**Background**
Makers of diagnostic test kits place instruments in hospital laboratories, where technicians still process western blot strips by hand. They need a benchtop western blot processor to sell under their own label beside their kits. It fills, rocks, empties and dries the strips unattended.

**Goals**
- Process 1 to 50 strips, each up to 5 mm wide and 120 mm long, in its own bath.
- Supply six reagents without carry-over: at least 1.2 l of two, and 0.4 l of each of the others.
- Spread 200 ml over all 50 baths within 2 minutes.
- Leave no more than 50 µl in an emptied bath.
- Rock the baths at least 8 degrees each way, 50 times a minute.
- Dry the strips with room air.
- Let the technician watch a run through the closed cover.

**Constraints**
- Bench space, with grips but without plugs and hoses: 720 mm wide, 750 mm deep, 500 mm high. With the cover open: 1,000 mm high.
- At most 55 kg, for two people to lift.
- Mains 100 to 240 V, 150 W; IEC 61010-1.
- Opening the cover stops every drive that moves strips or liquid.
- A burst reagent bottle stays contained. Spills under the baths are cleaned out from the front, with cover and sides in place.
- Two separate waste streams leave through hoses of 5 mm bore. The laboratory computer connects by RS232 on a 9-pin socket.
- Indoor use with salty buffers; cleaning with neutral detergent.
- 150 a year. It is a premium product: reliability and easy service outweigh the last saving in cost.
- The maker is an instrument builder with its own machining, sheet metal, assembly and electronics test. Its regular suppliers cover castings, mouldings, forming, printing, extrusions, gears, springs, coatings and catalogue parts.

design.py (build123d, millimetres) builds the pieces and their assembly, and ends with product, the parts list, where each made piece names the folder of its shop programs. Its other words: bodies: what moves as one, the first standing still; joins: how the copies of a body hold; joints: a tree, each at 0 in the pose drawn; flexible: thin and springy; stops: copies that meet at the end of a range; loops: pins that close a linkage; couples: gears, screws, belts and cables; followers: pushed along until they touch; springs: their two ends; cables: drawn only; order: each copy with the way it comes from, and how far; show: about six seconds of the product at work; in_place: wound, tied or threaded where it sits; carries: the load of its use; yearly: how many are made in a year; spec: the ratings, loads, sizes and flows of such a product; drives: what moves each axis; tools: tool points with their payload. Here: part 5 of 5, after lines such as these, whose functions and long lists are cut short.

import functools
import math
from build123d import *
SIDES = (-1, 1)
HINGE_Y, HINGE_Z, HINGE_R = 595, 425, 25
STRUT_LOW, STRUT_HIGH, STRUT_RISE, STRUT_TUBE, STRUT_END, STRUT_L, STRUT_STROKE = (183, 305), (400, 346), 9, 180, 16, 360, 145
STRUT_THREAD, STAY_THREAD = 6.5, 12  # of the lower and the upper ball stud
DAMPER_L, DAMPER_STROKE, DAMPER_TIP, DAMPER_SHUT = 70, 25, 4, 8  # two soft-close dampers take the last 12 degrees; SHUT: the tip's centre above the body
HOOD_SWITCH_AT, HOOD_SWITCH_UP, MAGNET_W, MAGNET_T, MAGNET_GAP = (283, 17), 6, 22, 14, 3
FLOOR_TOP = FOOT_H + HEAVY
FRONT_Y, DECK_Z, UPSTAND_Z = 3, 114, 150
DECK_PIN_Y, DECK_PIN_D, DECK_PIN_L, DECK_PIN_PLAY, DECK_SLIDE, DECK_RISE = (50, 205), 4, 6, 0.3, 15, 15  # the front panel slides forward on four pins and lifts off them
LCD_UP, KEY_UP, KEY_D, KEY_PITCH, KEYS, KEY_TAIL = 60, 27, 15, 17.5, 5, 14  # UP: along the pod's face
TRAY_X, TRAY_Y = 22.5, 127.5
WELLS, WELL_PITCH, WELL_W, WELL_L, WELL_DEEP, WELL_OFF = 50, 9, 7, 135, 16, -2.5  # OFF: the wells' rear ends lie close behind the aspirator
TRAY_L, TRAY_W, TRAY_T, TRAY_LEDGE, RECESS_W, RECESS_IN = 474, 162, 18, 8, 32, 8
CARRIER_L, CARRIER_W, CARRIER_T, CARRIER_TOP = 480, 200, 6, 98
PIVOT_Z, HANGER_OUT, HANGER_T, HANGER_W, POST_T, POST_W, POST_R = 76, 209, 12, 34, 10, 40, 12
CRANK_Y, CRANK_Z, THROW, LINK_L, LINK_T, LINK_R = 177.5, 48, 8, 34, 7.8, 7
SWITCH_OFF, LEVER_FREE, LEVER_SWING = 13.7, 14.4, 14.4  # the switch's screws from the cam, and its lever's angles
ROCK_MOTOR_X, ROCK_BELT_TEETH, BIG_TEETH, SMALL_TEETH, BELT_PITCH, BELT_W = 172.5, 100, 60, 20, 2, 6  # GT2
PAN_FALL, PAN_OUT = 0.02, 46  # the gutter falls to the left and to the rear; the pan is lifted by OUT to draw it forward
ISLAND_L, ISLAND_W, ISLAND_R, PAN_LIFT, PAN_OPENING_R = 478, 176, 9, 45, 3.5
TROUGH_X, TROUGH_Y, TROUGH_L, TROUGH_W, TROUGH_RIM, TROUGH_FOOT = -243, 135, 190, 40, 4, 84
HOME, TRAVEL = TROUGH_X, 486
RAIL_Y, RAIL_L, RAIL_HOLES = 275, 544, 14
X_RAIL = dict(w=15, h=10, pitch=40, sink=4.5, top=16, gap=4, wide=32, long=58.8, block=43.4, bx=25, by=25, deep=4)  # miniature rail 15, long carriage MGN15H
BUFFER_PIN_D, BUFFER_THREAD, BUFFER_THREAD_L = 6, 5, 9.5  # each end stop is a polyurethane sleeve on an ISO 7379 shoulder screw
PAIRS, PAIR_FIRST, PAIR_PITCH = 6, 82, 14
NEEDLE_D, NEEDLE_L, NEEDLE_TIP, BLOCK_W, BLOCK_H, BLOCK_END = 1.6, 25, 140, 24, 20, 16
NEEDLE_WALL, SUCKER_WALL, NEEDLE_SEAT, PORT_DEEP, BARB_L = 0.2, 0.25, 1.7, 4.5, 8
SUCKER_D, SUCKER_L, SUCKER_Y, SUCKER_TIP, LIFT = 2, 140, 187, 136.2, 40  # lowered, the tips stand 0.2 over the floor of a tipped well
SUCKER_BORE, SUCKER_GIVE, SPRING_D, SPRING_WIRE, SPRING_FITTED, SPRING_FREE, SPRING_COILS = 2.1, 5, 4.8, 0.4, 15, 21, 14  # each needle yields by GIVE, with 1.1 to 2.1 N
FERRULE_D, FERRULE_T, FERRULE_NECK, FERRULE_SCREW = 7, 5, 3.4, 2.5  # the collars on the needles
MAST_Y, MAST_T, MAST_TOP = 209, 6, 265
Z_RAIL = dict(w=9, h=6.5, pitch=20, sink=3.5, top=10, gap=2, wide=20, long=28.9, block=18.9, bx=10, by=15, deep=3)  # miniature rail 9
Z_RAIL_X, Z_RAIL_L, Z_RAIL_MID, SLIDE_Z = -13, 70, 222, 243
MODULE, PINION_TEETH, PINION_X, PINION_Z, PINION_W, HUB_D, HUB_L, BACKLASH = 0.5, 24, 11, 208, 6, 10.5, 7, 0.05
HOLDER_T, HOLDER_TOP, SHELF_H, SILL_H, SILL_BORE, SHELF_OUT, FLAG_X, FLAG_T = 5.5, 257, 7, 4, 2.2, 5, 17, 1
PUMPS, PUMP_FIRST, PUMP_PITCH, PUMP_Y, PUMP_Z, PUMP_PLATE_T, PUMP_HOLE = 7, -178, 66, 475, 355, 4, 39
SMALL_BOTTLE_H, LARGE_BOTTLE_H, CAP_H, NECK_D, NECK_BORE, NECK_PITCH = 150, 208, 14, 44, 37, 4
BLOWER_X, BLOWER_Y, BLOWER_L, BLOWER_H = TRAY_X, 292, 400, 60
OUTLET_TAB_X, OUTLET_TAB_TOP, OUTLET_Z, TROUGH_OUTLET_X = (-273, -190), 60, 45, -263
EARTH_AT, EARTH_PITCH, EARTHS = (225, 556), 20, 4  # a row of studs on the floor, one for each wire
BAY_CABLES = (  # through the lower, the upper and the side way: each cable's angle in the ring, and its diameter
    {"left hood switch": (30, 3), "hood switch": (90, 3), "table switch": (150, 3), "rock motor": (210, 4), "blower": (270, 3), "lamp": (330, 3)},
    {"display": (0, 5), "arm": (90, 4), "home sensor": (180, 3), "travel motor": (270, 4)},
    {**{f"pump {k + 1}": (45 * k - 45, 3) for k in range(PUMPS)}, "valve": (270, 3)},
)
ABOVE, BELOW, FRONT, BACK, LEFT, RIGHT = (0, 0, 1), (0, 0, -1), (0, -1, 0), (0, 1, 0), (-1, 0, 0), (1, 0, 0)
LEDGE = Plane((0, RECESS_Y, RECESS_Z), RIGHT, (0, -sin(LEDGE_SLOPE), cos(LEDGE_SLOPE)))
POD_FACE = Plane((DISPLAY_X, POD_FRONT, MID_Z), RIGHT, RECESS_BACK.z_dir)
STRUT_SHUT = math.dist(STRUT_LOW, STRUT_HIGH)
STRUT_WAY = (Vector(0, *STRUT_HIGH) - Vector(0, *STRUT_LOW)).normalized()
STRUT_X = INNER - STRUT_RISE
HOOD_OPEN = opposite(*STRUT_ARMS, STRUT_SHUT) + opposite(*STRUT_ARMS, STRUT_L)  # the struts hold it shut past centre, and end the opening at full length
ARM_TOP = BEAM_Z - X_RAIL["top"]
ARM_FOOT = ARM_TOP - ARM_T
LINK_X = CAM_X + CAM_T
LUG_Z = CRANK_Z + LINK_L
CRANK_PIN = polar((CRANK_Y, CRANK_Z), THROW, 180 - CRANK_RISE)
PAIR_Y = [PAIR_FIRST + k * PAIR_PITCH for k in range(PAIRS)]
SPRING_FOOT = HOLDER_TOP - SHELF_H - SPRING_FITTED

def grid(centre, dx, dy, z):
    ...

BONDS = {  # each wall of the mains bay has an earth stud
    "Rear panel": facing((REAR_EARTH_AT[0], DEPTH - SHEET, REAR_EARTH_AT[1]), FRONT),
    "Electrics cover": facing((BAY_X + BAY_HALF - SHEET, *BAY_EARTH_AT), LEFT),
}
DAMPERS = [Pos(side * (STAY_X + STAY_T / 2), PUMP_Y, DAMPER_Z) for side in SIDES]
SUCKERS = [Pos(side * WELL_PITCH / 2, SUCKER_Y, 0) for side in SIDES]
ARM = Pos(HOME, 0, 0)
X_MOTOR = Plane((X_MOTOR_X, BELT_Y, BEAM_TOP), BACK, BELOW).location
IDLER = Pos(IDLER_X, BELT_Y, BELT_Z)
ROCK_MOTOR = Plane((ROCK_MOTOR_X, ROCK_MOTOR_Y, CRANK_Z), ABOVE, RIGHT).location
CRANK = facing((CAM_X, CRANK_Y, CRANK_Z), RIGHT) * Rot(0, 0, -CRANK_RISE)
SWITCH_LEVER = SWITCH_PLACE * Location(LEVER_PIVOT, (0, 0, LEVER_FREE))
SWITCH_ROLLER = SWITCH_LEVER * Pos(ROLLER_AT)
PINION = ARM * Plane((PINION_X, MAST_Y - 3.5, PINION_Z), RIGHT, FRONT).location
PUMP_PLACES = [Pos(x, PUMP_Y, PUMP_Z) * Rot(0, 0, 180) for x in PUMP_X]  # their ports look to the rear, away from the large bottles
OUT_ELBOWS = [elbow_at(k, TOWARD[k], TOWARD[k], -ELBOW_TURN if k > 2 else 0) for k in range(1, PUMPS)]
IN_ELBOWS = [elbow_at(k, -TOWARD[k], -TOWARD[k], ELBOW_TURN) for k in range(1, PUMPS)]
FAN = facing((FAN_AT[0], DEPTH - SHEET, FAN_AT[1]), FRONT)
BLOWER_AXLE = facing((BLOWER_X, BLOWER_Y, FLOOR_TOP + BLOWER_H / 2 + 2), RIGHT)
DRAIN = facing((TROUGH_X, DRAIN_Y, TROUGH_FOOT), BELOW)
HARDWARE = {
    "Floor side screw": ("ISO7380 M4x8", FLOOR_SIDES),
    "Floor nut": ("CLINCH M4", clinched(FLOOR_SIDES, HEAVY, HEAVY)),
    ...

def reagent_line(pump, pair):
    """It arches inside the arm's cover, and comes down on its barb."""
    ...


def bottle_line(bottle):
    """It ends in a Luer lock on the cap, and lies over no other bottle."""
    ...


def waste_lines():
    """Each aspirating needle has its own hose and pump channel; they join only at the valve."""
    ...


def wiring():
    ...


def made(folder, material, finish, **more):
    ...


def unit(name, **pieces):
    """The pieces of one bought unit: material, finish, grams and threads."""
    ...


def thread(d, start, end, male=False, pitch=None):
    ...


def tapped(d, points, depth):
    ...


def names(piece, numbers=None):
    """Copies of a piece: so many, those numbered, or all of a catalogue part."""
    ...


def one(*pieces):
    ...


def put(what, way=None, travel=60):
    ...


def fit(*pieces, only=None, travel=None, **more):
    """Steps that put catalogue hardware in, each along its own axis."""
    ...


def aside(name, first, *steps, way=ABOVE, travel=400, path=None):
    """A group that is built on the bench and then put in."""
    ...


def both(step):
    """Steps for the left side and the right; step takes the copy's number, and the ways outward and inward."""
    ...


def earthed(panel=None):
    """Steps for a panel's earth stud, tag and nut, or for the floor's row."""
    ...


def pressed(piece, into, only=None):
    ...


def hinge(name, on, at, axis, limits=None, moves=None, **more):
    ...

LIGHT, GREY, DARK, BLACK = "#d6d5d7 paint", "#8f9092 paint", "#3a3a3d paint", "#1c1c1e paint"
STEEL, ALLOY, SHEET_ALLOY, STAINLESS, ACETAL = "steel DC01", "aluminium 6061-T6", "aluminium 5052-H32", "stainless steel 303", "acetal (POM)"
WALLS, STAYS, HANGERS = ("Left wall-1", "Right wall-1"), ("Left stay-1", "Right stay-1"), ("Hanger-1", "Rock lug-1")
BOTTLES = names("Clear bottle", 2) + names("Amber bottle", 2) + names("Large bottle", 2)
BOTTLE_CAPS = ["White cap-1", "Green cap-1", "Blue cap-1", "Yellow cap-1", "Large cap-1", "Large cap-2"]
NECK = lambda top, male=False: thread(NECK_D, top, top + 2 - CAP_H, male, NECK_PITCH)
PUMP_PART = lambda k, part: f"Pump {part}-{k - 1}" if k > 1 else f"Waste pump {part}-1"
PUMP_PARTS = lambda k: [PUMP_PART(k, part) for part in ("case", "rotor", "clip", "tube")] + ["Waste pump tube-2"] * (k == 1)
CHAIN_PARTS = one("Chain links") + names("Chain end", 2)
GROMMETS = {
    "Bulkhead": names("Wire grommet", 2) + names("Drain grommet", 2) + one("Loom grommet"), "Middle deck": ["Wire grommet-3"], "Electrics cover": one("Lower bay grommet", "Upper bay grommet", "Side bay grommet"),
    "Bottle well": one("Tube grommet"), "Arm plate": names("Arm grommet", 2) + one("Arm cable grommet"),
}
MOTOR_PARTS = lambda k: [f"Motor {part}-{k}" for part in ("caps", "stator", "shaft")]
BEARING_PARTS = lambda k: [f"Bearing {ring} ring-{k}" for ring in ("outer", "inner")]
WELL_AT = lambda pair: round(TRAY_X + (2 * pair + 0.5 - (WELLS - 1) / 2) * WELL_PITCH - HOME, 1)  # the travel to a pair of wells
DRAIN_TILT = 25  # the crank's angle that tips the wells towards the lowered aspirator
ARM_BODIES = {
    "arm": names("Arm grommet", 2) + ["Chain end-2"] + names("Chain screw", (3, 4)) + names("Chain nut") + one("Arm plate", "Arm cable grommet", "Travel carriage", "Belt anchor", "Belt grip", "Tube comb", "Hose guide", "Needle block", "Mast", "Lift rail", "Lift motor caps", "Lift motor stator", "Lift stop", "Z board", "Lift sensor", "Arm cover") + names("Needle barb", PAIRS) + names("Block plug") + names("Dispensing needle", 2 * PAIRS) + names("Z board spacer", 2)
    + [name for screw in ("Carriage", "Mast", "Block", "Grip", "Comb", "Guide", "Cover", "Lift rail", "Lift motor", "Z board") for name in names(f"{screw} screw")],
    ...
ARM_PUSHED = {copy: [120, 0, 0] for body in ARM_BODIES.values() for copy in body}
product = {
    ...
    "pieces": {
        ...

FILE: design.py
        "Shelf end": made("shelf_end", STEEL, BLACK),
        "Electrics cover": made("electrics_cover", SHEET_ALLOY, "aluminium"),
        "Electrics roof": made("electrics_roof", SHEET_ALLOY, "aluminium"),
        "Rear post": made("rear_post", STEEL, "zinc steel"),
        "Rear panel": made("rear_panel", STEEL, GREY),
        "Drip pan": made("drip_pan", "PVC", "#4a4d50 plastic"),
        "Duct base": made("duct_base", SHEET_ALLOY, "aluminium"),
        "Air duct": made("air_duct", SHEET_ALLOY, "#1d1d20 anodised"),
        "Hood": made("hood", "ABS", LIGHT),
        "Window": made("window", "acrylic", "#5f8196 clear"),
        "Handle strip": made("handle_strip", SHEET_ALLOY, GREY),
        "Handle": made("handle", "stainless steel 304", "stainless steel"),
        "Left stay": made("left_stay", SHEET_ALLOY, LIGHT),
        "Right stay": made("right_stay", SHEET_ALLOY, LIGHT),
        "Hood brace": made("hood_brace", SHEET_ALLOY, GREY),
        "Hinge knuckle": made("hinge_knuckle", ALLOY, DARK),
        "Hinge cap": made("hinge_cap", ALLOY, DARK),
        "Hinge bush": made("hinge_bush", ACETAL, "white plastic"),
        "Pod base": made("pod_base", STEEL, "#b4b5b7 paint"),
        "Pod cover": made("pod_cover", STEEL, GREY),
        "Wash trough": made("wash_trough", ACETAL, "white plastic"),
        "Tray": made("tray", ALLOY, "#1d1d20 anodised"),
        "Carrier": made("carrier", ALLOY, "#1d1d20 anodised"),
        "Tray clamp": made("tray_clamp", ALLOY, "#1d1d20 anodised"),
        "Tray dowel": made("tray_dowel", STAINLESS, "stainless steel"),
        "Hanger": made("hanger", ALLOY, "aluminium"),
        "Stub shaft": made("stub_shaft", STAINLESS, "stainless steel"),
        "Pivot post": made("pivot_post", ALLOY, "aluminium"),
        "Crank post": made("crank_post", ALLOY, "aluminium"),
        "Crank": made("crank", STAINLESS, "stainless steel"),
        "Rock link": made("rock_link", ACETAL, "white plastic"),
        "Rock lug": made("rock_lug", ALLOY, "aluminium"),
        "Rock motor bracket": made("rock_motor_bracket", STEEL, "zinc steel"),
        "Beam": made("beam", ALLOY, "aluminium"),
        "Arm plate": made("arm_plate", ALLOY, "#1d1d20 anodised"),
        "Belt anchor": made("belt_anchor", "mild steel S235", "zinc steel"),
        "Belt grip": made("belt_grip", ALLOY, "aluminium"),
        "Tube comb": made("tube_comb", "PA12", "black plastic"),
        "Hose guide": made("hose_guide", "PA12", "black plastic"),
        "Needle block": made("needle_block", "PVC", "#4a4d50 plastic"),
        "Dispensing needle": made("dispensing_needle", "stainless steel 316", "stainless steel"),
        "Aspirating needle": made("aspirating_needle", "stainless steel 316", "stainless steel"),
        "Needle collar": made("needle_collar", STAINLESS, "stainless steel"),
        "Needle spring": made("needle_spring", "stainless steel 304", "stainless steel"),
        "Mast": made("mast", ALLOY, "aluminium"),
        "Needle holder": made("needle_holder", ALLOY, "aluminium"),
        "Home flag": made("home_flag", "stainless steel 304", "stainless steel"),
        "Pinion": made("pinion", STAINLESS, "stainless steel"),
        "Rack": made("rack", "brass C360", "brass"),
        "Arm cover": made("arm_cover", "PA12", "black plastic"),
        "Pump plate": made("pump_plate", SHEET_ALLOY, "aluminium"),
        "Pump guard": made("pump_guard", "acrylic", "#3f86b8 clear"),
        "Main board": made("main_board", "FR4", "green"),
        "Z board": made("z_board", "FR4", "green"),
        "Panel board": made("panel_board", "FR4", "green"),
        **unit("rubber foot with stud 40 x 20, M8 x 20", Foot=("rubber NR", "black rubber", 45, thread(8, 0, -20, True))),
        **unit("shoulder screw 6 x 10, M5", Hinge_pin=("stainless steel 303", "stainless steel", 6, thread(5, 0, -8, True))),
        **unit("shoulder screw 5 x 8, M4", Link_pin=("stainless steel 303", "stainless steel", 4, thread(4, 0, -5.5, True))),
        **unit("gas spring 6/15, stroke 145, length 360, 40 N, dynamically damped in any position, ball sockets, ball studs with collar", Strut_ball=(STAINLESS, "stainless steel", 7, thread(6, 0, -STRUT_THREAD, True)), Stay_ball=(STAINLESS, "stainless steel", 8, thread(6, 0, -STAY_THREAD, True)), Strut_tube=("mild steel S235", "black paint", 90), Strut_rod=("steel C45", "chrome", 47)),
        **unit("soft-close oil damper M10 x 1, stroke 25, with return spring", Damper_body=(STAINLESS, "stainless steel", 24, thread(10, -DAMPER_SHUT, -DAMPER_SHUT - DAMPER_L, True, 1)), Damper_rod=(STAINLESS, "black plastic", 3)),
        **unit("thin nut M10 x 1", Damper_nut=("stainless steel 304", "stainless steel", 1.7, thread(10, 0, 3, pitch=1))),
        **unit("reed switch M8 x 1, normally open, 100 V 0.5 A, potted", Hood_switch=("PA6-GF30", "black plastic", 3, thread(8, HOOD_SWITCH_UP, -28, True, 1))),
        **unit("panel nut M8 x 1, nylon", Hood_switch_nut=("PA6", "black plastic", 0.3, thread(8, 0, 3, pitch=1))),
        **unit("encapsulated switch magnet 22 x 22 x 14", Hood_magnet=("ferrite in ABS", "black plastic", 16)),
        **unit("character LCD module 1602, 16 x 2, 80 x 36, 5 V", Display_board=("glass-filled epoxy board", "green", 10), Display_screen=("glass", "#4c5a2a plastic", 23)),
        **unit("membrane keypad, five dome keys, self-adhesive", Keypad=("PET", "#141414 plastic", 8), Start_key=("PET", "#3fa58f plastic", 0.2), Key=("PET", "#c9c9cb plastic", 0.2)),
        **unit("panel indicator lamp 10 mm, LED, 24 V DC, green", Lamp_bezel=("brass", "nickel", 8, thread(10, 0, -22, True, 0.75)), Lamp_lens=("PC", "#b9e22e plastic", 0.1)),
        **unit("panel nut M10 x 0.75", Lamp_nut=("brass", "nickel", 1.5, thread(10, 0, 3, pitch=0.75))),
        **unit("self-sealing hose barb M6 for 5 mm tube", Drain_barb=("PP", "white plastic", 0.6, thread(6, 0, -4, True))),
        **unit("self-sealing hose barb M5 for 1.6 mm tube", Needle_barb=("PP", "white plastic", 0.3, thread(5, 0, -4, True))),
        **unit("bulkhead hose barb M10 x 1 for 5 mm tube", Drain_outlet=("PP", "white plastic", 2, thread(10, 0, -8, True, 1))),
        **unit("bulkhead fitting M10 x 1, clamping nut for 4 x 2.4 tube inside, barb for 5 mm tube outside", Waste_outlet=("PP", "white plastic", 2.5, thread(10, 0, -8, True, 1))),
        **unit("elbow hose barb, 8 mm spigot, for 5 mm tube", Pan_drain=("PVC", "#4a4d50 plastic", 2)),
        **unit("reducing elbow barb, 4 to 1.6 mm tube", Pump_elbow=("PP", "white plastic", 0.1)),
        **unit("panel nut M10 x 1", Outlet_nut=("PA6", "white plastic", 0.4, thread(10, 0, 3, pitch=1))),
        **unit("Y fitting M6, self-sealing, clamping nuts for two 3.2 x 1.6 tubes", Y_piece=("PP", "white plastic", 1.5, thread(6, 0, -5, True))),
        **unit("energy chain 10 x 30, bend radius 28, 17 links of 20, bars that snap open, with both end links", Chain_links=("PA6-GF30", "black plastic", 75), Chain_end=("PA6-GF30", "black plastic", 4)),
        **unit("knurled thumb screw M4 x 17", Thumb_screw=("stainless steel 303", "stainless steel", 8, thread(4, 0, -17, True))),
        **unit("flanged ball bearing F688-2RS, 8 x 16 x 5", Bearing_outer_ring=("stainless steel 420", "ground steel", 3.3), Bearing_inner_ring=("stainless steel 420", "ground steel", 1.2)),
        **unit("shim ring 8 x 10.5 x 1", Crank_shim=("stainless steel 304", "stainless steel", 0.3)),
        **unit("timing pulley GT2, 60 teeth, 6 mm belt, bore 8", Crank_pulley=("aluminium 6061", "aluminium", 30, thread(4, (4, 0, 3.5), (10, 0, 3.5)))),
        **unit("timing pulley GT2, 20 teeth, 6 mm belt, bore 5", Motor_pulley=("aluminium 6061", "aluminium", 6, thread(3, (2.5, 0, 3.5), (8, 0, 3.5)))),
        **unit("idler pulley GT2, 20 teeth, on stainless ball bearings, bore 5", Idler_wheel=("aluminium 6061", "aluminium", 4), Idler_hub=("stainless steel 420", "ground steel", 2)),
        **unit("spacer sleeve 5.3 x 8 x 5", Idler_spacer=("aluminium 6061", "aluminium", 0.4)),
        **unit("spacer sleeve 3.2 x 5.5 x 3", Z_board_spacer=("PA6", "white plastic", 0.1)),
        **unit("spacer sleeve 4.3 x 8 x 42", Guard_post=("PA6", "#e9e4cf plastic", 1.7)),
        **unit("spacer sleeve 2.7 x 5 x 6", Display_spacer=("PA6", "white plastic", 0.1)),
        **unit("spacer sleeve 3.2 x 7 x 11", Supply_spacer=("aluminium 6061", "aluminium", 0.9)),
        **unit("hexagon spacer M4 x 45, tapped at both ends", Pan_spacer=("aluminium 6061", "aluminium", 4.5, thread(4, 0, 10), thread(4, PAN_LIFT, PAN_LIFT - 10))),
        "Rock belt": {"bought": "timing belt round-tooth 2 mm, 6 wide, endless, 200 long, 100 teeth", "material": "rubber", "finish": "black rubber", "grams": 1.5, "flexible": True},
        "Travel belt": {"bought": "timing belt round-tooth 2 mm, 6 wide, endless, 1124 long, 562 teeth", "material": "rubber", "finish": "black rubber", "grams": 8.5, "flexible": True},
        **unit("hinge roller lever microswitch SS-01GL2, gold contacts for 1 mA to 0.1 A, solder terminals", Table_switch=("PBT", "black plastic", 1.6), Switch_lever=("stainless steel 301", "stainless steel", 0.2), Switch_roller=(ACETAL, "white plastic", 0.08)),
        **unit("set screw M2.5 x 2.5 with nylon tip", Needle_set_screw=("stainless steel 304", "stainless steel", 0.06, thread(FERRULE_SCREW, 0, -2.5, True))),
        **unit("self-clinching plain stud 4 x 6, with head and knurled neck", Deck_pin=("stainless steel 304", "stainless steel", 0.9)),
        **unit("rubber buffer 15 x 15, M4 stud", Tray_stop=("rubber EPDM", "black rubber", 5, thread(4, 0, -8, True))),
        **unit("hybrid stepper motor with plug, NEMA 17, 40 long, shaft 5 with flat 20 long, 0.42 N m, 1.5 A", Motor_caps=("die-cast aluminium", "aluminium", 53, *tapped(3, grid((0, 0), 31, 31, 0), -4.5)), Motor_stator=("laminated steel", "black paint", 223), Motor_shaft=("stainless steel 303", "ground steel", 4)),
        **unit("hybrid stepper motor with plug, NEMA 11, 32 long, shaft 5 with flat 15 long, 0.06 N m, 0.67 A", Lift_motor_caps=("die-cast aluminium", "aluminium", 24, *tapped(2.5, grid((0, 0), 23, 23, 0), -2.5)), Lift_motor_stator=("laminated steel", "black paint", 82), Lift_motor_shaft=("stainless steel 303", "ground steel", 4)),
        **unit("profile rail and carriage miniature 15, long, 544 long, 6.37 kN, stainless", Travel_rail=("stainless steel 440C", "ground steel", 574), Travel_carriage=("stainless steel 440C", "ground steel", 92, *tapped(3, grid((0, 0), X_RAIL["bx"], X_RAIL["by"], X_RAIL["top"]), -X_RAIL["deep"]))),
        **unit("profile rail and carriage miniature 9, standard, 70 long, 1.86 kN, stainless", Lift_rail=("stainless steel 440C", "ground steel", 27), Lift_carriage=("stainless steel 440C", "ground steel", 16, *tapped(3, grid((0, 0), Z_RAIL["bx"], Z_RAIL["by"], Z_RAIL["top"]), -Z_RAIL["deep"]))),
        **unit("polyurethane buffer sleeve 10 x 6 x 16, 90 Shore A", Travel_buffer=("rubber PU", "black rubber", 1)),
        **unit("shoulder screw 6 x 16, M5, ISO 7379, 12.9", Buffer_pin=("alloy steel 12.9", "blackened steel", 7.3, thread(BUFFER_THREAD, 0, -BUFFER_THREAD_L, True))),
        **unit("inductive proximity switch M8 x 1, NPN, 24 V", Home_sensor=("brass", "nickel", 10, thread(8, 16, -13.5, True, 1))),
        **unit("slotted optical sensor ITR9608-F, 5 mm gap", Lift_sensor=("PC", "black plastic", 0.7)),
        **unit("panel nut M8 x 1", Sensor_nut=("brass", "nickel", 2, thread(8, 0, 3, pitch=1))),
        **unit("P-clip for 3 mm cable", Cable_clip=("PA6", "black plastic", 0.3)),
        **unit("hole plug 39", Hole_plug=("PA6", "#5a2e28 plastic", 4)),
        **unit("peristaltic pump, three rollers, 4 mm bore, gear motor 24 V 6 W, 150 rpm, 150 ml/min", Pump_case=("PA6-GF30", "#9b9da1 plastic", 290), Pump_rotor=(ACETAL, "black plastic", 10), Pump_tube=("silicone", "#e8dfbf rubber", 2), Pump_clip=("PA6-GF30", "#9b9da1 plastic", 6)),
        **unit("peristaltic pump, two channels, three rollers, 4 mm bore, gear motor 24 V 6 W, 150 rpm, 150 ml/min a channel", Waste_pump_case=("PA6-GF30", "#9b9da1 plastic", 290), Waste_pump_rotor=(ACETAL, "black plastic", 10), Waste_pump_tube=("silicone", "#e8dfbf rubber", 2), Waste_pump_clip=("PA6-GF30", "#9b9da1 plastic", 6)),
        **unit("reagent bottle 500 ml", Clear_bottle=("HDPE", "#e4e6e6 plastic", 42, NECK(SMALL_BOTTLE_H - 2, True))),
        **unit("reagent bottle 500 ml, amber", Amber_bottle=("HDPE", "#33160f plastic", 42, NECK(SMALL_BOTTLE_H - 2, True))),
        **unit("reagent bottle 1.5 l, rectangular", Large_bottle=("HDPE", "#e4e6e6 plastic", 95, NECK(LARGE_BOTTLE_H - 2, True))),
        **{f"{colour} cap": {"bought": f"vented screw cap, {colour.lower()}, with Luer fitting and dip tube", "material": "PP", "finish": f"{colour.lower()} plastic", "grams": 8, "threads": [NECK(0)]} for colour in ("White", "Green", "Blue", "Yellow")},
        **unit("vented screw cap, white, with Luer fitting and long dip tube", Large_cap=("PP", "white plastic", 9, NECK(0))),
        **unit("enclosed power supply 24 V 150 W, 6.5 A, 159 x 97 x 30", Power_supply=("aluminium", "aluminium", 480, *tapped(3, grid((0, 0), 117, 77, 0), 3.6))),
        **unit("solenoid valve 3/2 for liquids, 24 V DC 4 W, inlet M6, clamping nuts for 4 x 2.4 tube", Waste_valve=("PPS-GF40", "black plastic", 160, thread(6, (0, -16, OUTLET_Z - FLOOR_TOP), (0, -9, OUTLET_Z - FLOOR_TOP)), *tapped(4, [(side * 10, side * 10, 0) for side in SIDES], 8))),
        **unit("D-sub socket DE-9, angled, for boards", Serial_socket=("steel and PBT", "nickel", 9)),
        **unit("ring terminal M4", Earth_tag=("copper", "tin", 1)),
        **unit("IEC appliance inlet with switch and fuse, C14, 10 A, screwed", Mains_inlet=("PA6", "black plastic", 30)),
        **unit("axial fan with brushless motor, 80 x 80 x 25, 24 V 2 W, 64 m3/h", Fan_frame=("PBT-GF30", "black plastic", 55), Fan_rotor=("PBT-GF30", "black plastic", 30)),
        **unit("cross-flow fan with brushless motor, 45 x 360, 24 V 6 W", Blower_case=("aluminium", "aluminium", 620, *tapped(4, grid((0, 0), BLOWER_L - 20, 36, 0), 8), *tapped(4, [(side * (BLOWER_L / 2 - 10), 0, BLOWER_H) for side in SIDES], -8)), Blower_wheel=("aluminium", "aluminium", 95)),
        "Wire grommet": {"bought": "split rubber grommet, hole 30, bore 22", "material": "rubber EPDM", "finish": "black rubber", "grams": 3, "flexible": True},
        "Arm cable grommet": {"bought": "split rubber sleeve grommet, hole 18, bore 8", "material": "rubber EPDM", "finish": "black rubber", "grams": 3, "flexible": True},
        "Drain grommet": {"bought": "rubber grommet, hole 16, bore 8", "material": "rubber EPDM", "finish": "black rubber", "grams": 1.4, "flexible": True},
        "Arm grommet": {"bought": "rubber sleeve grommet, hole 12, bore 8.5", "material": "rubber EPDM", "finish": "black rubber", "grams": 1.1, "flexible": True},
        "Loom grommet": {"bought": "slit rubber multi-cable grommet, hole 30, ten ways", "material": "rubber EPDM", "finish": "black rubber", "grams": 5, "flexible": True},
        **{f"{way} bay grommet": {"bought": f"slit rubber sealing grommet, hole 30, for {len(cables)} cables", "material": "rubber EPDM", "finish": "black rubber", "grams": 5, "flexible": True} for way, cables in zip(("Lower", "Upper", "Side"), BAY_CABLES)},
        "Tube grommet": {"bought": "rubber grommet, hole 30, bore 25", "material": "rubber EPDM", "finish": "black rubber", "grams": 2.5, "flexible": True},
        **{name: {"bought": size, **({} if size.startswith("FOOT") else {"finish": "stainless steel"})} for name, (size, _) in HARDWARE.items()},
    },
    "bodies": {
        "frame": one("Floor pan"),
        "hood": one("Hood", "Window", "Handle strip", "Handle", "Left stay", "Right stay", "Hood brace") + names("Hood magnet", 2) + names("Hinge bush", 2) + names("Stay ball", 2) + names("Stay nut") + names("Brace screw") + names("Handle washer") + names("Handle screw"),
        **{f"strut {part} {k}": [f"Strut {part}-{k}"] for part in ("tube", "rod") for k in (1, 2)},
        **{f"damper {k}": [f"Damper rod-{k}"] for k in (1, 2)},
        "table": one("Tray", "Carrier", "Hanger", "Rock lug") + names("Tray clamp", 4) + names("Thumb screw", 4) + names("Tray stop", 2) + names("Stub shaft", 2) + names("Bearing inner ring", 2) + names("Hanger screw") + names("Lug screw") + names("Tray dowel", 4) + ["Link pin-2"],
        "crank": one("Crank", "Crank shim", "Crank pulley", "Crank set screw", "Link pin") + names("Bearing inner ring", (3, 4)),
        "link": one("Rock link"),
        "rock motor": ["Motor shaft-2", "Motor pulley-2", "Pulley set screw-2"],
        "switch lever": one("Switch lever"),
        "switch roller": one("Switch roller"),
        "travel motor": one("Motor shaft", "Motor pulley", "Pulley set screw"),
        "idler": one("Idler wheel"),
        **ARM_BODIES,
        **{f"pump {k}": [PUMP_PART(k, "rotor")] for k in range(1, PUMPS + 1)},
        "fan": one("Fan rotor"),
        "blower": one("Blower wheel"),
    },
    "joins": [
        *[join for piece, into in (("Floor nut", "Floor pan"), ("Board standoff", "Floor pan"), ("Front nut", "Front panel"), ("Trough nut", "Front panel"), ("Fascia nut", "Fascia"), ("Stiffener nut", "Fascia stiffener"), ("Bulkhead nut", "Bulkhead"), ("Chain shelf nut", "Chain shelf"), ("Chain end nut", "Chain shelf"), ("Bay nut", "Electrics cover"), ("Well nut", "Bottle well"), ("Shelf nut", "Bottle shelf"), ("Inlet nut", "Rear panel"), ("Deck nut", "Middle deck"), ("Pod nut", "Pod base"), ("Display standoff", "Pod cover"), ("Bracket nut", "Rock motor bracket"), ("Lift stop", "Mast")) for join in pressed(piece, f"{into}-1")],
        *pressed("Earth stud", "Floor pan-1", EARTHS), *[[f"Earth stud-{k}", f"{panel}-1", "press"] for k, panel in enumerate(BONDS, EARTHS + 1)], *pressed("Wall nut", "Liner-1", 4), *pressed("Wall nut", "Liner-2", range(5, 9)),
        *[join for k in (1, 2) for join in (
            [f"Strut nut-{k}", f"Liner-{k}", "press"], [f"Hinge bush-{k}", STAYS[k - 1], "press"], [f"Knuckle dowel-{k}", f"Hinge knuckle-{k}", "press"], [f"Hood buffer-{k}", WALLS[k - 1], "glue"],
            *pressed("Rear side nut", f"Rear post-{k}", (2 * k - 1, 2 * k)), *pressed("Rear nut", f"Rear post-{k}", range(3 * k - 2, 3 * k + 1)),
            [STAYS[k - 1], "Hood-1", "glue"],  # elastic adhesive
            [f"Stub shaft-{k}", HANGERS[k - 1], "press"], *pressed("Tray dowel", "Carrier-1", (k, k + 2)), *pressed("Deck pin", f"Liner-{k}", (2 * k - 1, 2 * k)),
            [f"Bearing outer ring-{k}", f"Pivot post-{k}", "glue"], [f"Bearing outer ring-{k + 2}", "Crank post-1", "glue"],  # retaining compound
            [f"Table apron-{k}", "Front panel-1", "weld"], [f"Well end-{k}", "Bottle well-1", "weld"], [f"Shelf end-{k}", "Bottle shelf-1", "weld"],
            [f"Bearing inner ring-{k}", f"Stub shaft-{k}", "press"], [f"Bearing inner ring-{k + 2}", "Crank-1", "press"],
        )],
        ["Hood brace-1", "Hood-1", "glue"], ["Window-1", "Hood-1", "glue"], ["Handle strip-1", "Hood-1", "glue"], ["Keypad-1", "Pod cover-1", "glue"], ["Hole plug-1", "Pump plate-1", "snap"], ["Hood magnet-1", "Hood-1", "glue"], ["Hood magnet-2", "Hood-1", "glue"], ["Pan drain-1", "Drip pan-1", "glue"],
        ["Electrics roof-1", "Electrics cover-1", "weld"],  # spot welded to its flanges
        ["Lift sensor-1", "Z board-1", "solder"], ["Serial socket-1", "Main board-1", "solder"], ["Display board-1", "Panel board-1", "solder"],
        *[[elbow, tube, "press"] for elbow, tube in zip(names("Pump elbow", 2 * PUMPS + 2), 2 * names("Waste pump tube", 2) + 2 * names("Pump tube", PUMPS - 1))],
        *[[piece, "Needle block-1", "glue"] for piece in names("Dispensing needle", 2 * PAIRS) + names("Block plug")],
        *[[grommet, f"{panel}-1", "snap"] for panel, grommets in GROMMETS.items() for grommet in grommets],
        *[[bottle, "Bottle shelf-1" if k < 4 else "Bottle well-1", "rests"] for k, bottle in enumerate(BOTTLES)],
    ],
    "joints": [
        {"name": "travel", "type": "slide", "on": "frame", "moves": "arm", "at": [HOME, RAIL_Y, ARM_TOP], "axis": list(RIGHT), "range": [0, TRAVEL]},
        {"name": "lift", "type": "slide", "on": "arm", "moves": "lift", "at": [HOME + Z_RAIL_X, MAST_Y - Z_RAIL["top"], SLIDE_Z], "axis": list(ABOVE), "range": [-LIFT, 0]},
        *[{"name": f"needle {k}", "type": "turn-slide", "on": "lift", "moves": f"needle {k}", "at": list((ARM * place * Pos(0, 0, HOLDER_TOP)).position), "axis": list(ABOVE), "range": [0, SUCKER_GIVE]} for k, place in enumerate(SUCKERS, 1)],
        hinge("rock crank", "frame", CRANK.position, RIGHT, moves="crank"),
        hinge("link", "crank", (LINK_X + LINK_T / 2, *CRANK_PIN), RIGHT),
        hinge("tray rock", "frame", (TRAY_X, TRAY_Y, PIVOT_Z), RIGHT, moves="table"),
        hinge("hood", "frame", (0, HINGE_Y, HINGE_Z), LEFT, [0, HOOD_OPEN]),
        *[joint for k, side in enumerate(SIDES, 1) for joint in (
            hinge(f"strut tube {k}", "frame", (side * STRUT_X, *STRUT_LOW), RIGHT),
            {"name": f"strut rod {k}", "type": "slide", "on": f"strut tube {k}", "moves": f"strut rod {k}", "at": [side * STRUT_X, *STRUT_HIGH], "axis": list(STRUT_WAY), "range": [STRUT_L - STRUT_SHUT - STRUT_STROKE, STRUT_L - STRUT_SHUT]},
        )],
        *[{"name": f"damper {k}", "type": "slide", "on": "frame", "moves": f"damper {k}", "at": list(place.position), "axis": list(ABOVE), "range": [0, DAMPER_STROKE]} for k, place in enumerate(DAMPERS, 1)],
        hinge("travel motor", "frame", X_MOTOR.position, ABOVE),
        hinge("idler", "frame", IDLER.position, ABOVE),
        hinge("lift motor", "arm", PINION.position, BACK),
        hinge("rock motor", "frame", ROCK_MOTOR.position, RIGHT),
        hinge("switch lever", "frame", SWITCH_LEVER.position, LEFT, [0, LEVER_SWING]),
        hinge("switch roller", "switch lever", SWITCH_ROLLER.position, RIGHT),
        *[hinge(f"pump {k}", "frame", place.position, ABOVE) for k, place in enumerate(PUMP_PLACES, 1)],
        hinge("fan", "frame", FAN.position, BACK),
        hinge("blower", "frame", BLOWER_AXLE.position, RIGHT),
    ],
    "loops": [
        {"between": ["link", "table"], "at": [LINK_X + LINK_T / 2, CRANK_Y, LUG_Z], "axis": list(RIGHT)},
        *[{"between": [f"strut rod {k}", "hood"], "at": [side * STRUT_X, *STRUT_HIGH], "axis": list(RIGHT)} for k, side in enumerate(SIDES, 1)],
    ],
    "couples": [
        {"follows": "rock motor", "drive": "rock crank", "ratio": BIG_TEETH / SMALL_TEETH, "between": ["Motor pulley-2", "Crank pulley-1"], "belt": "Rock belt-1"},
        {"follows": "travel motor", "drive": "travel", "ratio": 360 / (SMALL_TEETH * BELT_PITCH), "between": ["Motor pulley-1", "Belt grip-1"], "belt": "Travel belt-1"},
        {"follows": "idler", "drive": "travel motor", "ratio": 1, "between": ["Idler wheel-1", "Motor pulley-1"], "belt": "Travel belt-1"},
        {"follows": "lift motor", "drive": "lift", "ratio": 360 / (math.pi * MODULE * PINION_TEETH), "between": ["Pinion-1", "Rack-1"]},
    ],
    "followers": [{"joint": "switch lever", "between": ["Switch roller-1", "Crank-1"], "toward": -1}, *[{"joint": f"damper {k}", "between": [f"Damper rod-{k}", stay], "toward": 1} for k, stay in enumerate(STAYS, 1)]],
    "springs": [{"copy": f"Needle spring-{k}", **{end: [body, list((ARM * place * Pos(0, 0, z)).position)] for end, body, z in (("from", f"needle {k}", SPRING_FOOT), ("to", "lift", SPRING_FOOT + SPRING_FITTED))}} for k, place in enumerate(SUCKERS, 1)],
    "stops": [
        {"joint": "travel", "at": 0, "between": ["Travel carriage-1", "Travel buffer-1"]},
        {"joint": "travel", "at": TRAVEL, "between": ["Travel carriage-1", "Travel buffer-2"]},
        {"joint": "lift", "at": 0, "between": ["Lift carriage-1", "Lift stop-1"]},
        {"joint": "lift", "at": -LIFT, "between": ["Needle holder-1", "Arm plate-1"]},
        *[{"joint": f"needle {k}.slide", "at": at, "between": [f"Needle collar-{k}", "Needle holder-1"]} for k in (1, 2) for at in (0, SUCKER_GIVE)],
        {"joint": "hood", "at": 0, "between": ["Hood-1", "Hood buffer-1"]},
        {"joint": "hood", "at": HOOD_OPEN, "between": ["Strut rod-1", "Strut tube-1"]},
    ],

    "drives": [
        {"joint": "travel", "by": ["Motor stator-1", "Motor shaft-1"], "rated": 26, "peak": 40, "speed": 150},
        {"joint": "lift", "by": ["Lift motor stator-1", "Lift motor shaft-1"], "rated": 5, "peak": 9, "speed": 50},
        {"joint": "rock crank", "by": ["Motor stator-2", "Motor shaft-2"], "rated": 0.5, "peak": 0.8, "speed": 360},
        *[{"joint": f"pump {k}", "by": [PUMP_PART(k, "case"), PUMP_PART(k, "rotor")], "rated": 0.15, "peak": 0.3, "speed": 900} for k in range(1, PUMPS + 1)],
        {"joint": "fan", "by": ["Fan frame-1", "Fan rotor-1"], "rated": 0.003, "peak": 0.006, "speed": 18000},
        {"joint": "blower", "by": ["Blower case-1", "Blower wheel-1"], "rated": 0.012, "peak": 0.024, "speed": 15000},
    ],
    "tools": [{"on": "Aspirating needle-1", "at": [HOME - WELL_PITCH / 2, SUCKER_Y, SUCKER_TIP], "payload_kg": 0.01}, {"on": "Tray-1", "at": [TRAY_X, TRAY_Y, CARRIER_TOP + TRAY_T / 2], "payload_kg": 0.2}],
    # Mains, 100 to 240 V, 2 A: C14 inlet with fuse (5 A at 230 V, 10 A at 115 V) and two-pole switch, brown and blue to the supply.
    # Earth: from the inlet to a floor stud of its own; further studs lead to the supply, the rear panel and the electrics cover, which with the floor enclose the mains. The other panels are bonded through masked screw seats.
    # 24 V, 6.5 A: supply to J1 on the main board, red and black; two 2.5 A and six 1 A fuses divide it. All drives hang behind a MOSFET and relay K1, 5 A, in series; only the 5 V module, the rear fan, the lamp and the home sensor stay on.
    # 5 V, 1 A: step-down module on the main board, for the controller, display, RS232 and the lift's optical sensor.
    # Travel and rock motors: an A4988 each, set to 1 A a phase for 0.28 N m, grey four-core cables. Lift motor, 0.67 A: an A4988, by the arm's cable and the Z board.
    # Pumps 1 to 7, 0.25 A each, both ways: a DRV8871 each, two-core cables. Waste valve and cross-flow fan: a MOSFET each. Rear fan and lamp: on with the supply.
    # Inputs: travel home sensor, three cores; table switch and both hood switches, two cores each; lift sensor, by the arm's cable; five keys, by their tail to the panel board, and on with the display's lines in one 16-core cable.
    # K1's coil is fed through the right hood switch, and the MOSFET's gate through the left one; a latch, which the quit key or either open hood switch clears, switches both, so the closing hood can't feed the MOSFET before the coil. So hood or key cuts all drives twice, without the controller. The mains switch cuts everything.
    # The MOSFET switches on 20 ms after K1's coil is fed, and charges the drives' capacitors with 0.5 A, so the contact never makes under load. The controller reads both sides of the contact, and doesn't arm if either cut-out has stuck. It reads both hood switches too, and doesn't arm after one has opened without the other.
    # Steps are counted from home, and the axes are homed again after K1 has dropped: no encoders and no brakes.
    "cables": wiring() + waste_lines() + [reagent_line(pump, pair - 1) for pump, pair in enumerate((2, 6, 5, 4, 3, 1), 1)] + [bottle_line(bottle) for bottle in range(PAIRS)],
    "order": [
        *put("Floor pan-1"), *fit("Floor nut"), *put(names("Board standoff"), BELOW, 16), *earthed(),
        *put(names("Foot", 4), BELOW, 25), *fit("Foot washer", "Foot nut", travel=22),
        *put(names("Waste outlet", 2) + names("Drain outlet", 2), BACK, 22), *put(names("Outlet nut", 4), FRONT, 20), *aside("valve", "Waste valve-1", put("Y piece-1", FRONT, 10), travel=80),
        *put(names("Supply spacer", 4), ABOVE, 15), *put("Power supply-1", ABOVE), *aside("main board", "Main board-1", put("Serial socket-1", ABOVE, 10), travel=60), *put(one("Blower case", "Blower wheel"), ABOVE), *fit("Supply screw", "Board screw", "Unit screw"),
        # Each bearing is pressed onto its shaft by the inner ring, and only slides into its post
        *aside("crank post", "Crank post-1", aside("crank", "Crank-1", put(BEARING_PARTS(4), LEFT, 40), way=RIGHT, travel=40), put(BEARING_PARTS(3), LEFT, 30), put("Crank shim-1", LEFT, 20), put("Crank pulley-1", LEFT, 20), fit("Crank set screw"),
               put(one("Table switch", "Switch lever", "Switch roller"), RIGHT, 15), fit("Switch screw"), put("Rock link-1", RIGHT, 15), put("Link pin-1", RIGHT, 20)),
        *fit("Post screw", only=(5, 6)),
        *aside("rock motor", "Rock motor bracket-1", fit("Bracket nut"), put(MOTOR_PARTS(2), LEFT, 30), fit("Rock motor screw"), put("Motor pulley-2", RIGHT, 25), fit("Pulley set screw", only=(2,))),
        {"put": ["Rock belt-1"], "in_place": "wound"}, *fit("Bracket screw"),
        *both(lambda k, out, _: aside(f"pivot {k}", HANGERS[k - 1], put(f"Stub shaft-{k}", out, 15), put(BEARING_PARTS(k), out, 10), put(f"Pivot post-{k}", out, 15), travel=100)), *fit("Post screw", only=(1, 2, 3, 4)), *put("Link pin-2", LEFT, 20),
        *put(names("Pan spacer", 4), ABOVE), *fit("Pan screw", only=(1, 2, 3, 4)),
        *both(lambda k, out, _: aside(f"liner {k}", f"Liner-{k}", fit("Wall nut", only=range(4 * k - 3, 4 * k + 1)), fit("Strut nut", only=(k,)), put(names("Deck pin", (2 * k - 1, 2 * k)), out, 8), way=out, travel=40)), *fit("Floor side screw"),
        *put("Duct base-1", ABOVE, 100), *put("Air duct-1", ABOVE, 100), *fit("Duct screw"),
        *aside("beam", "Beam-1", put(one("Travel rail", "Travel carriage"), BELOW, 30), fit("Rail screw", only=range(3, RAIL_HOLES + 1)), fit("Rail screw", only=(1, 2), aside={"Travel carriage-1": [120, 0, 0]}),
               both(lambda k, *_: aside(f"end stop {k}", f"Buffer pin-{k}", put(f"Travel buffer-{k}", ABOVE, 30), way=BELOW, travel=30)),
               aside("travel motor", MOTOR_PARTS(1), put("Motor pulley-1", BELOW, 25), fit("Pulley set screw", only=(1,)), travel=40), fit("Travel motor screw"),
               put("Idler spacer-1", BELOW, 20), put(one("Idler wheel", "Idler hub"), BELOW, 20), fit("Idler screw"), fit("Idler washer", "Idler nut", travel=15),
               put("Home sensor-1", ABOVE, 20), put("Sensor nut-1", ABOVE, 25), put("Sensor nut-2", BELOW, 8), put(names("Cable clip", 2), ABOVE, 10), fit("Clip screw"), [{"put": ["Travel belt-1"], "in_place": "wound"}],
               aside("arm", "Arm plate-1", put(GROMMETS["Arm plate"], ABOVE, 12),
                     aside("needle block", "Needle block-1", put(names("Dispensing needle", 2 * PAIRS), BELOW, 12), fit("Block plug"), put(names("Needle barb", PAIRS), ABOVE, 8), way=BELOW, travel=30), fit("Block screw"),
                     aside("mast", "Mast-1", fit("Lift stop"), put(one("Lift rail", "Lift carriage"), FRONT, 20), fit("Lift rail screw", only=(1, 2)), fit("Lift rail screw", only=(3, 4), aside={"Lift carriage-1": [0, 0, -LIFT]}),
                           aside("lift motor", one("Lift motor caps", "Lift motor stator", "Lift motor shaft"), put("Pinion-1", FRONT, 22), fit("Pinion set screw"), way=BACK, travel=30), fit("Lift motor screw"),
                           aside("holder", "Needle holder-1", put("Rack-1", BACK, 15), put("Home flag-1", FRONT, 20), fit("Rack screw"), way=FRONT, travel=25), fit("Holder screw"), travel=60),
                     fit("Mast screw"), put("Hose guide-1", BELOW, 10), fit("Guide screw"),
                     put(names("Z board spacer", 2), ABOVE, 10), aside("Z board", "Z board-1", put("Lift sensor-1", BELOW, 10), travel=30), fit("Z board screw"),
                     both(lambda k, *_: aside(f"collar {k}", f"Needle collar-{k}", put(f"Needle spring-{k}", ABOVE, 15), way=FRONT, travel=15) + put(f"Aspirating needle-{k}", ABOVE, 140) + put(f"Needle set screw-{k}", FRONT, 6)),
                     put("Arm cover-1", ABOVE, 120), fit("Cover screw"), path=[[0, 0, -2], [0, -70, 0]]),
               fit("Carriage screw"), put("Belt anchor-1", BELOW, 30), put("Belt grip-1", BELOW, 30), fit("Grip screw"),
               aside("comb", "Tube comb-1", put(CHAIN_PARTS, BACK), fit("Chain screw", only=(3, 4)), fit("Chain nut"),
                     aside("chain shelf", "Chain shelf-1", fit("Chain shelf nut", "Chain end nut"), way=BELOW, travel=20), fit("Chain screw", only=(1, 2)), way=BELOW, travel=30),
               fit("Comb screw")),
        *fit("Beam screw"),
        *aside("fascia", "Fascia-1", fit("Fascia nut"), aside("stiffener", "Fascia stiffener-1", fit("Stiffener nut"), way=BACK, travel=20), fit("Stiffener screw")), *fit("Fascia screw", only=(2, 3, 4, 5)), *fit("Fascia screw", only=(1,), aside=ARM_PUSHED),
        *aside("bulkhead", "Bulkhead-1", fit("Bulkhead nut"), put(GROMMETS["Bulkhead"], BACK, 10), path=[[0, 6, 0], [0, 0, 400]]), *fit("Bulkhead screw", "Chain shelf screw"),
        *aside("electrics cover", "Electrics cover-1", put("Electrics roof-1", ABOVE, 30), fit("Bay nut"), earthed("Electrics cover"), put(GROMMETS["Electrics cover"][:2], FRONT, 10), put("Side bay grommet-1", LEFT, 10), travel=200), *fit("Bay screw"),
        *aside("well", "Bottle well-1", fit("Well nut"), put(names("Well end", 2), ABOVE, 90), put("Tube grommet-1", ABOVE, 10)), *fit("Well screw"),
        *aside("shelf", "Bottle shelf-1", fit("Shelf nut"), put(names("Shelf end", 2), ABOVE, 90), way=BACK, travel=150), *fit("Shelf screw"),
        *both(lambda k, *_: aside(f"rear post {k}", f"Rear post-{k}", fit("Rear side nut", only=(2 * k - 1, 2 * k)), fit("Rear nut", only=range(3 * k - 2, 3 * k + 1)), way=BACK, travel=40)), *fit("Rear side screw"),
        *aside("rear", "Rear panel-1", fit("Inlet nut"), earthed("Rear panel"), put("Mains inlet-1", BACK, 40), fit("Inlet screw"), put(one("Fan frame", "Fan rotor"), FRONT, 30), fit("Fan screw"), fit("Fan nut", travel=12), way=BACK, travel=60),
        *fit("Rear screw"),
        *aside("pumps", "Pump plate-1", *[put(PUMP_PARTS(k), ABOVE, 80) for k in range(1, PUMPS + 1)], fit("Pump screw"), put(names("Pump elbow", 2 * PUMPS + 2), BACK, 10), put("Hole plug-1", ABOVE, 12),
               both(lambda k, *_: put([f"Damper body-{k}", f"Damper rod-{k}"], ABOVE)), put(names("Damper nut", 2), ABOVE, 45), put(names("Damper nut", (3, 4)), BELOW, 45), travel=120),
        *fit("Plate screw"),
        *both(lambda k, out, inward: aside(f"wall {k}", WALLS[k - 1], put(f"Hinge knuckle-{k}", inward, 15), fit("Knuckle dowel", only=(k,), travel=22), put(f"Hinge cap-{k}", out, 15), fit("Cap screw", only=(k,)), put(f"Hood buffer-{k}", ABOVE, 10), way=out, travel=40)),
        *fit("Wall screw"),
        *both(lambda k, out, inward: [{"put": [f"Strut ball-{k}", f"Strut tube-{k}", f"Strut rod-{k}", f"Stay ball-{k}"], "path": [[7 * inward[0], 0, 0], [0, 0, 200]]}]),
        *both(lambda k, out, inward: aside(f"stay {k}", STAYS[k - 1], put(f"Hinge bush-{k}", out, 10), path=[[(STAY_THREAD + 1) * inward[0], 0, 0], [0, 0, 150]]) + put(f"Hinge pin-{k}", inward, 22)), *fit("Stay nut", travel=10),
        *put(names("Guard post", 4), ABOVE, 20), *put("Pump guard-1", ABOVE), *fit("Guard screw"),
        *aside("deck", "Middle deck-1", fit("Deck nut"), put("Wire grommet-3", ABOVE, 10), aside("pod base", "Pod base-1", fit("Pod nut"), travel=20), fit("Pod screw"),
               aside("pod cover", "Pod cover-1", put(names("Display standoff"), POD_FACE.z_dir, 14), put(one("Display board", "Display screen"), -POD_FACE.z_dir, 12), put(names("Display spacer", 4), -POD_FACE.z_dir, 8), put("Panel board-1", -POD_FACE.z_dir, 8), fit("Display screw"),
                     put(one("Keypad", "Start key") + names("Key", KEYS - 1), POD_FACE.z_dir, 10), travel=100), fit("Pod cover screw"), travel=150),
        *put("Drip strip-1", FRONT, 30), *fit("Deck screw"),
        # Pan, front panel and carrier go into the finished case, and come out the same way for cleaning
        *aside("pan", "Drip pan-1", put("Pan drain-1", BELOW, 10), path=[[0, 0, PAN_OUT], [0, -300, 0]]), *fit("Pan screw", only=(5, 6, 7, 8)),
        *aside("front", "Front panel-1", fit("Front nut", "Trough nut"), [{"put": ["Table apron-1"], "path": [[0, 0, -5], [0, 40, 0], [0, 0, -120]]}], put("Table apron-2", BELOW),
               put(one("Lamp bezel", "Lamp lens"), FRONT, 30), put("Lamp nut-1", BACK, 25), put(names("Hood switch", 2), ABOVE, 35), put(names("Hood switch nut", 2), ABOVE, 10), put(names("Hood switch nut", (3, 4)), BELOW, 30),
               aside("trough", "Wash trough-1", put("Drain barb-1", BELOW, 10), travel=60), fit("Trough screw"), path=[[0, -DECK_SLIDE, 0], [0, 0, DECK_RISE], [0, -300, 0]]),
        *fit("Front screw"),
        *aside("carrier", "Carrier-1", put(names("Tray dowel", 2), ABOVE, 15), put(names("Tray dowel", (3, 4)), BELOW, 15), put(names("Tray stop", 2), ABOVE, 12), path=[[0, 0, 32], [0, -250, 0]]), *fit("Hanger screw", "Lug screw"),
        {"put": ["Tray-1"], "path": [[0, 0, 30], [0, -250, 0]]}, *put(names("Tray clamp", 4), ABOVE, 15), *put(names("Thumb screw", 4), ABOVE, 20),
        *[step for k, (bottle, cap) in enumerate(zip(BOTTLES, BOTTLE_CAPS), 1) for step in aside(f"bottle {k}", bottle, put(cap, ABOVE, LARGE_BOTTLE_H), travel=250)],
        *put("Hood brace-1", ABOVE), *fit("Brace screw"),
        *aside("hood", "Hood-1", put("Window-1", -LEDGE.z_dir, 20), put(names("Hood magnet", 2), BACK, 20), put("Handle strip-1", FRONT, 10), put("Handle-1", FRONT, 10), fit("Handle washer", "Handle screw")),
    ],
    "show": [
        {"move": {"hood": HOOD_OPEN}, "seconds": 1.2},
        {"move": {"lift": -LIFT, **{f"pump {k}": 360 for k in range(1, PUMPS + 1)}}, "seconds": 0.5},
        {"move": {"lift": 0}, "seconds": 0.3},
        {"move": {"travel": WELL_AT(0), "rock crank": DRAIN_TILT}, "seconds": 0.4},
        {"move": {"lift": -LIFT, "pump 1": 720, "pump 2": 720}, "seconds": 0.4},
        {"move": {"lift": 0}, "seconds": 0.3},
        {"move": {"travel": WELL_AT(24), "pump 2": 1440}, "seconds": 1.2},
        {"move": {"lift": -LIFT, "pump 1": 1080}, "seconds": 0.4},
        {"move": {"lift": 0}, "seconds": 0.3},
        {"move": {"travel": 0}, "seconds": 1},
        {"move": {"rock crank": 720, "fan": 1440, "blower": 1440}, "seconds": 2, "steady": True},
        {"move": {"hood": 0}, "seconds": 1},
    ],
    "carries": [{"on": ["Tray-1"], "newtons": 2}, {"on": ["Bottle well-1"], "newtons": 30}, {"on": ["Bottle shelf-1"], "newtons": 20}],
    # The case is 620 deep without its handle.
    "spec": {"size": [640, None, 450], "grams": 45000, "volts": 230, "watts": 150, "flows": [
        {"of": "water", "bar": 0.3, "in": list((IN_ELBOWS[0] * Pos(0, 0, -1)).position), "out": list((OUT_ELBOWS[0] * Pos(0, 0, -1)).position), "bore": 1.6},
        {"of": "water", "bar": 0.3, "in": [HOME, PAIR_Y[0], ARM_FOOT + BARB_L - 1], "out": [HOME - WELL_PITCH / 2, PAIR_Y[0], NEEDLE_TIP + 1], "bore": 1},
        {"of": "water", "bar": 0, "in": [HOME - WELL_PITCH / 2, SUCKER_Y, SUCKER_TIP + 1], "out": [HOME - WELL_PITCH / 2, SUCKER_Y, SUCKER_TIP + SUCKER_L - 1], "bore": 1},
        {"of": "water", "bar": 0, "in": [TROUGH_X, TROUGH_Y, DECK_Z - 3], "out": list(DRAIN.position + (0, 0, -10)), "bore": 3},
    ]},
}
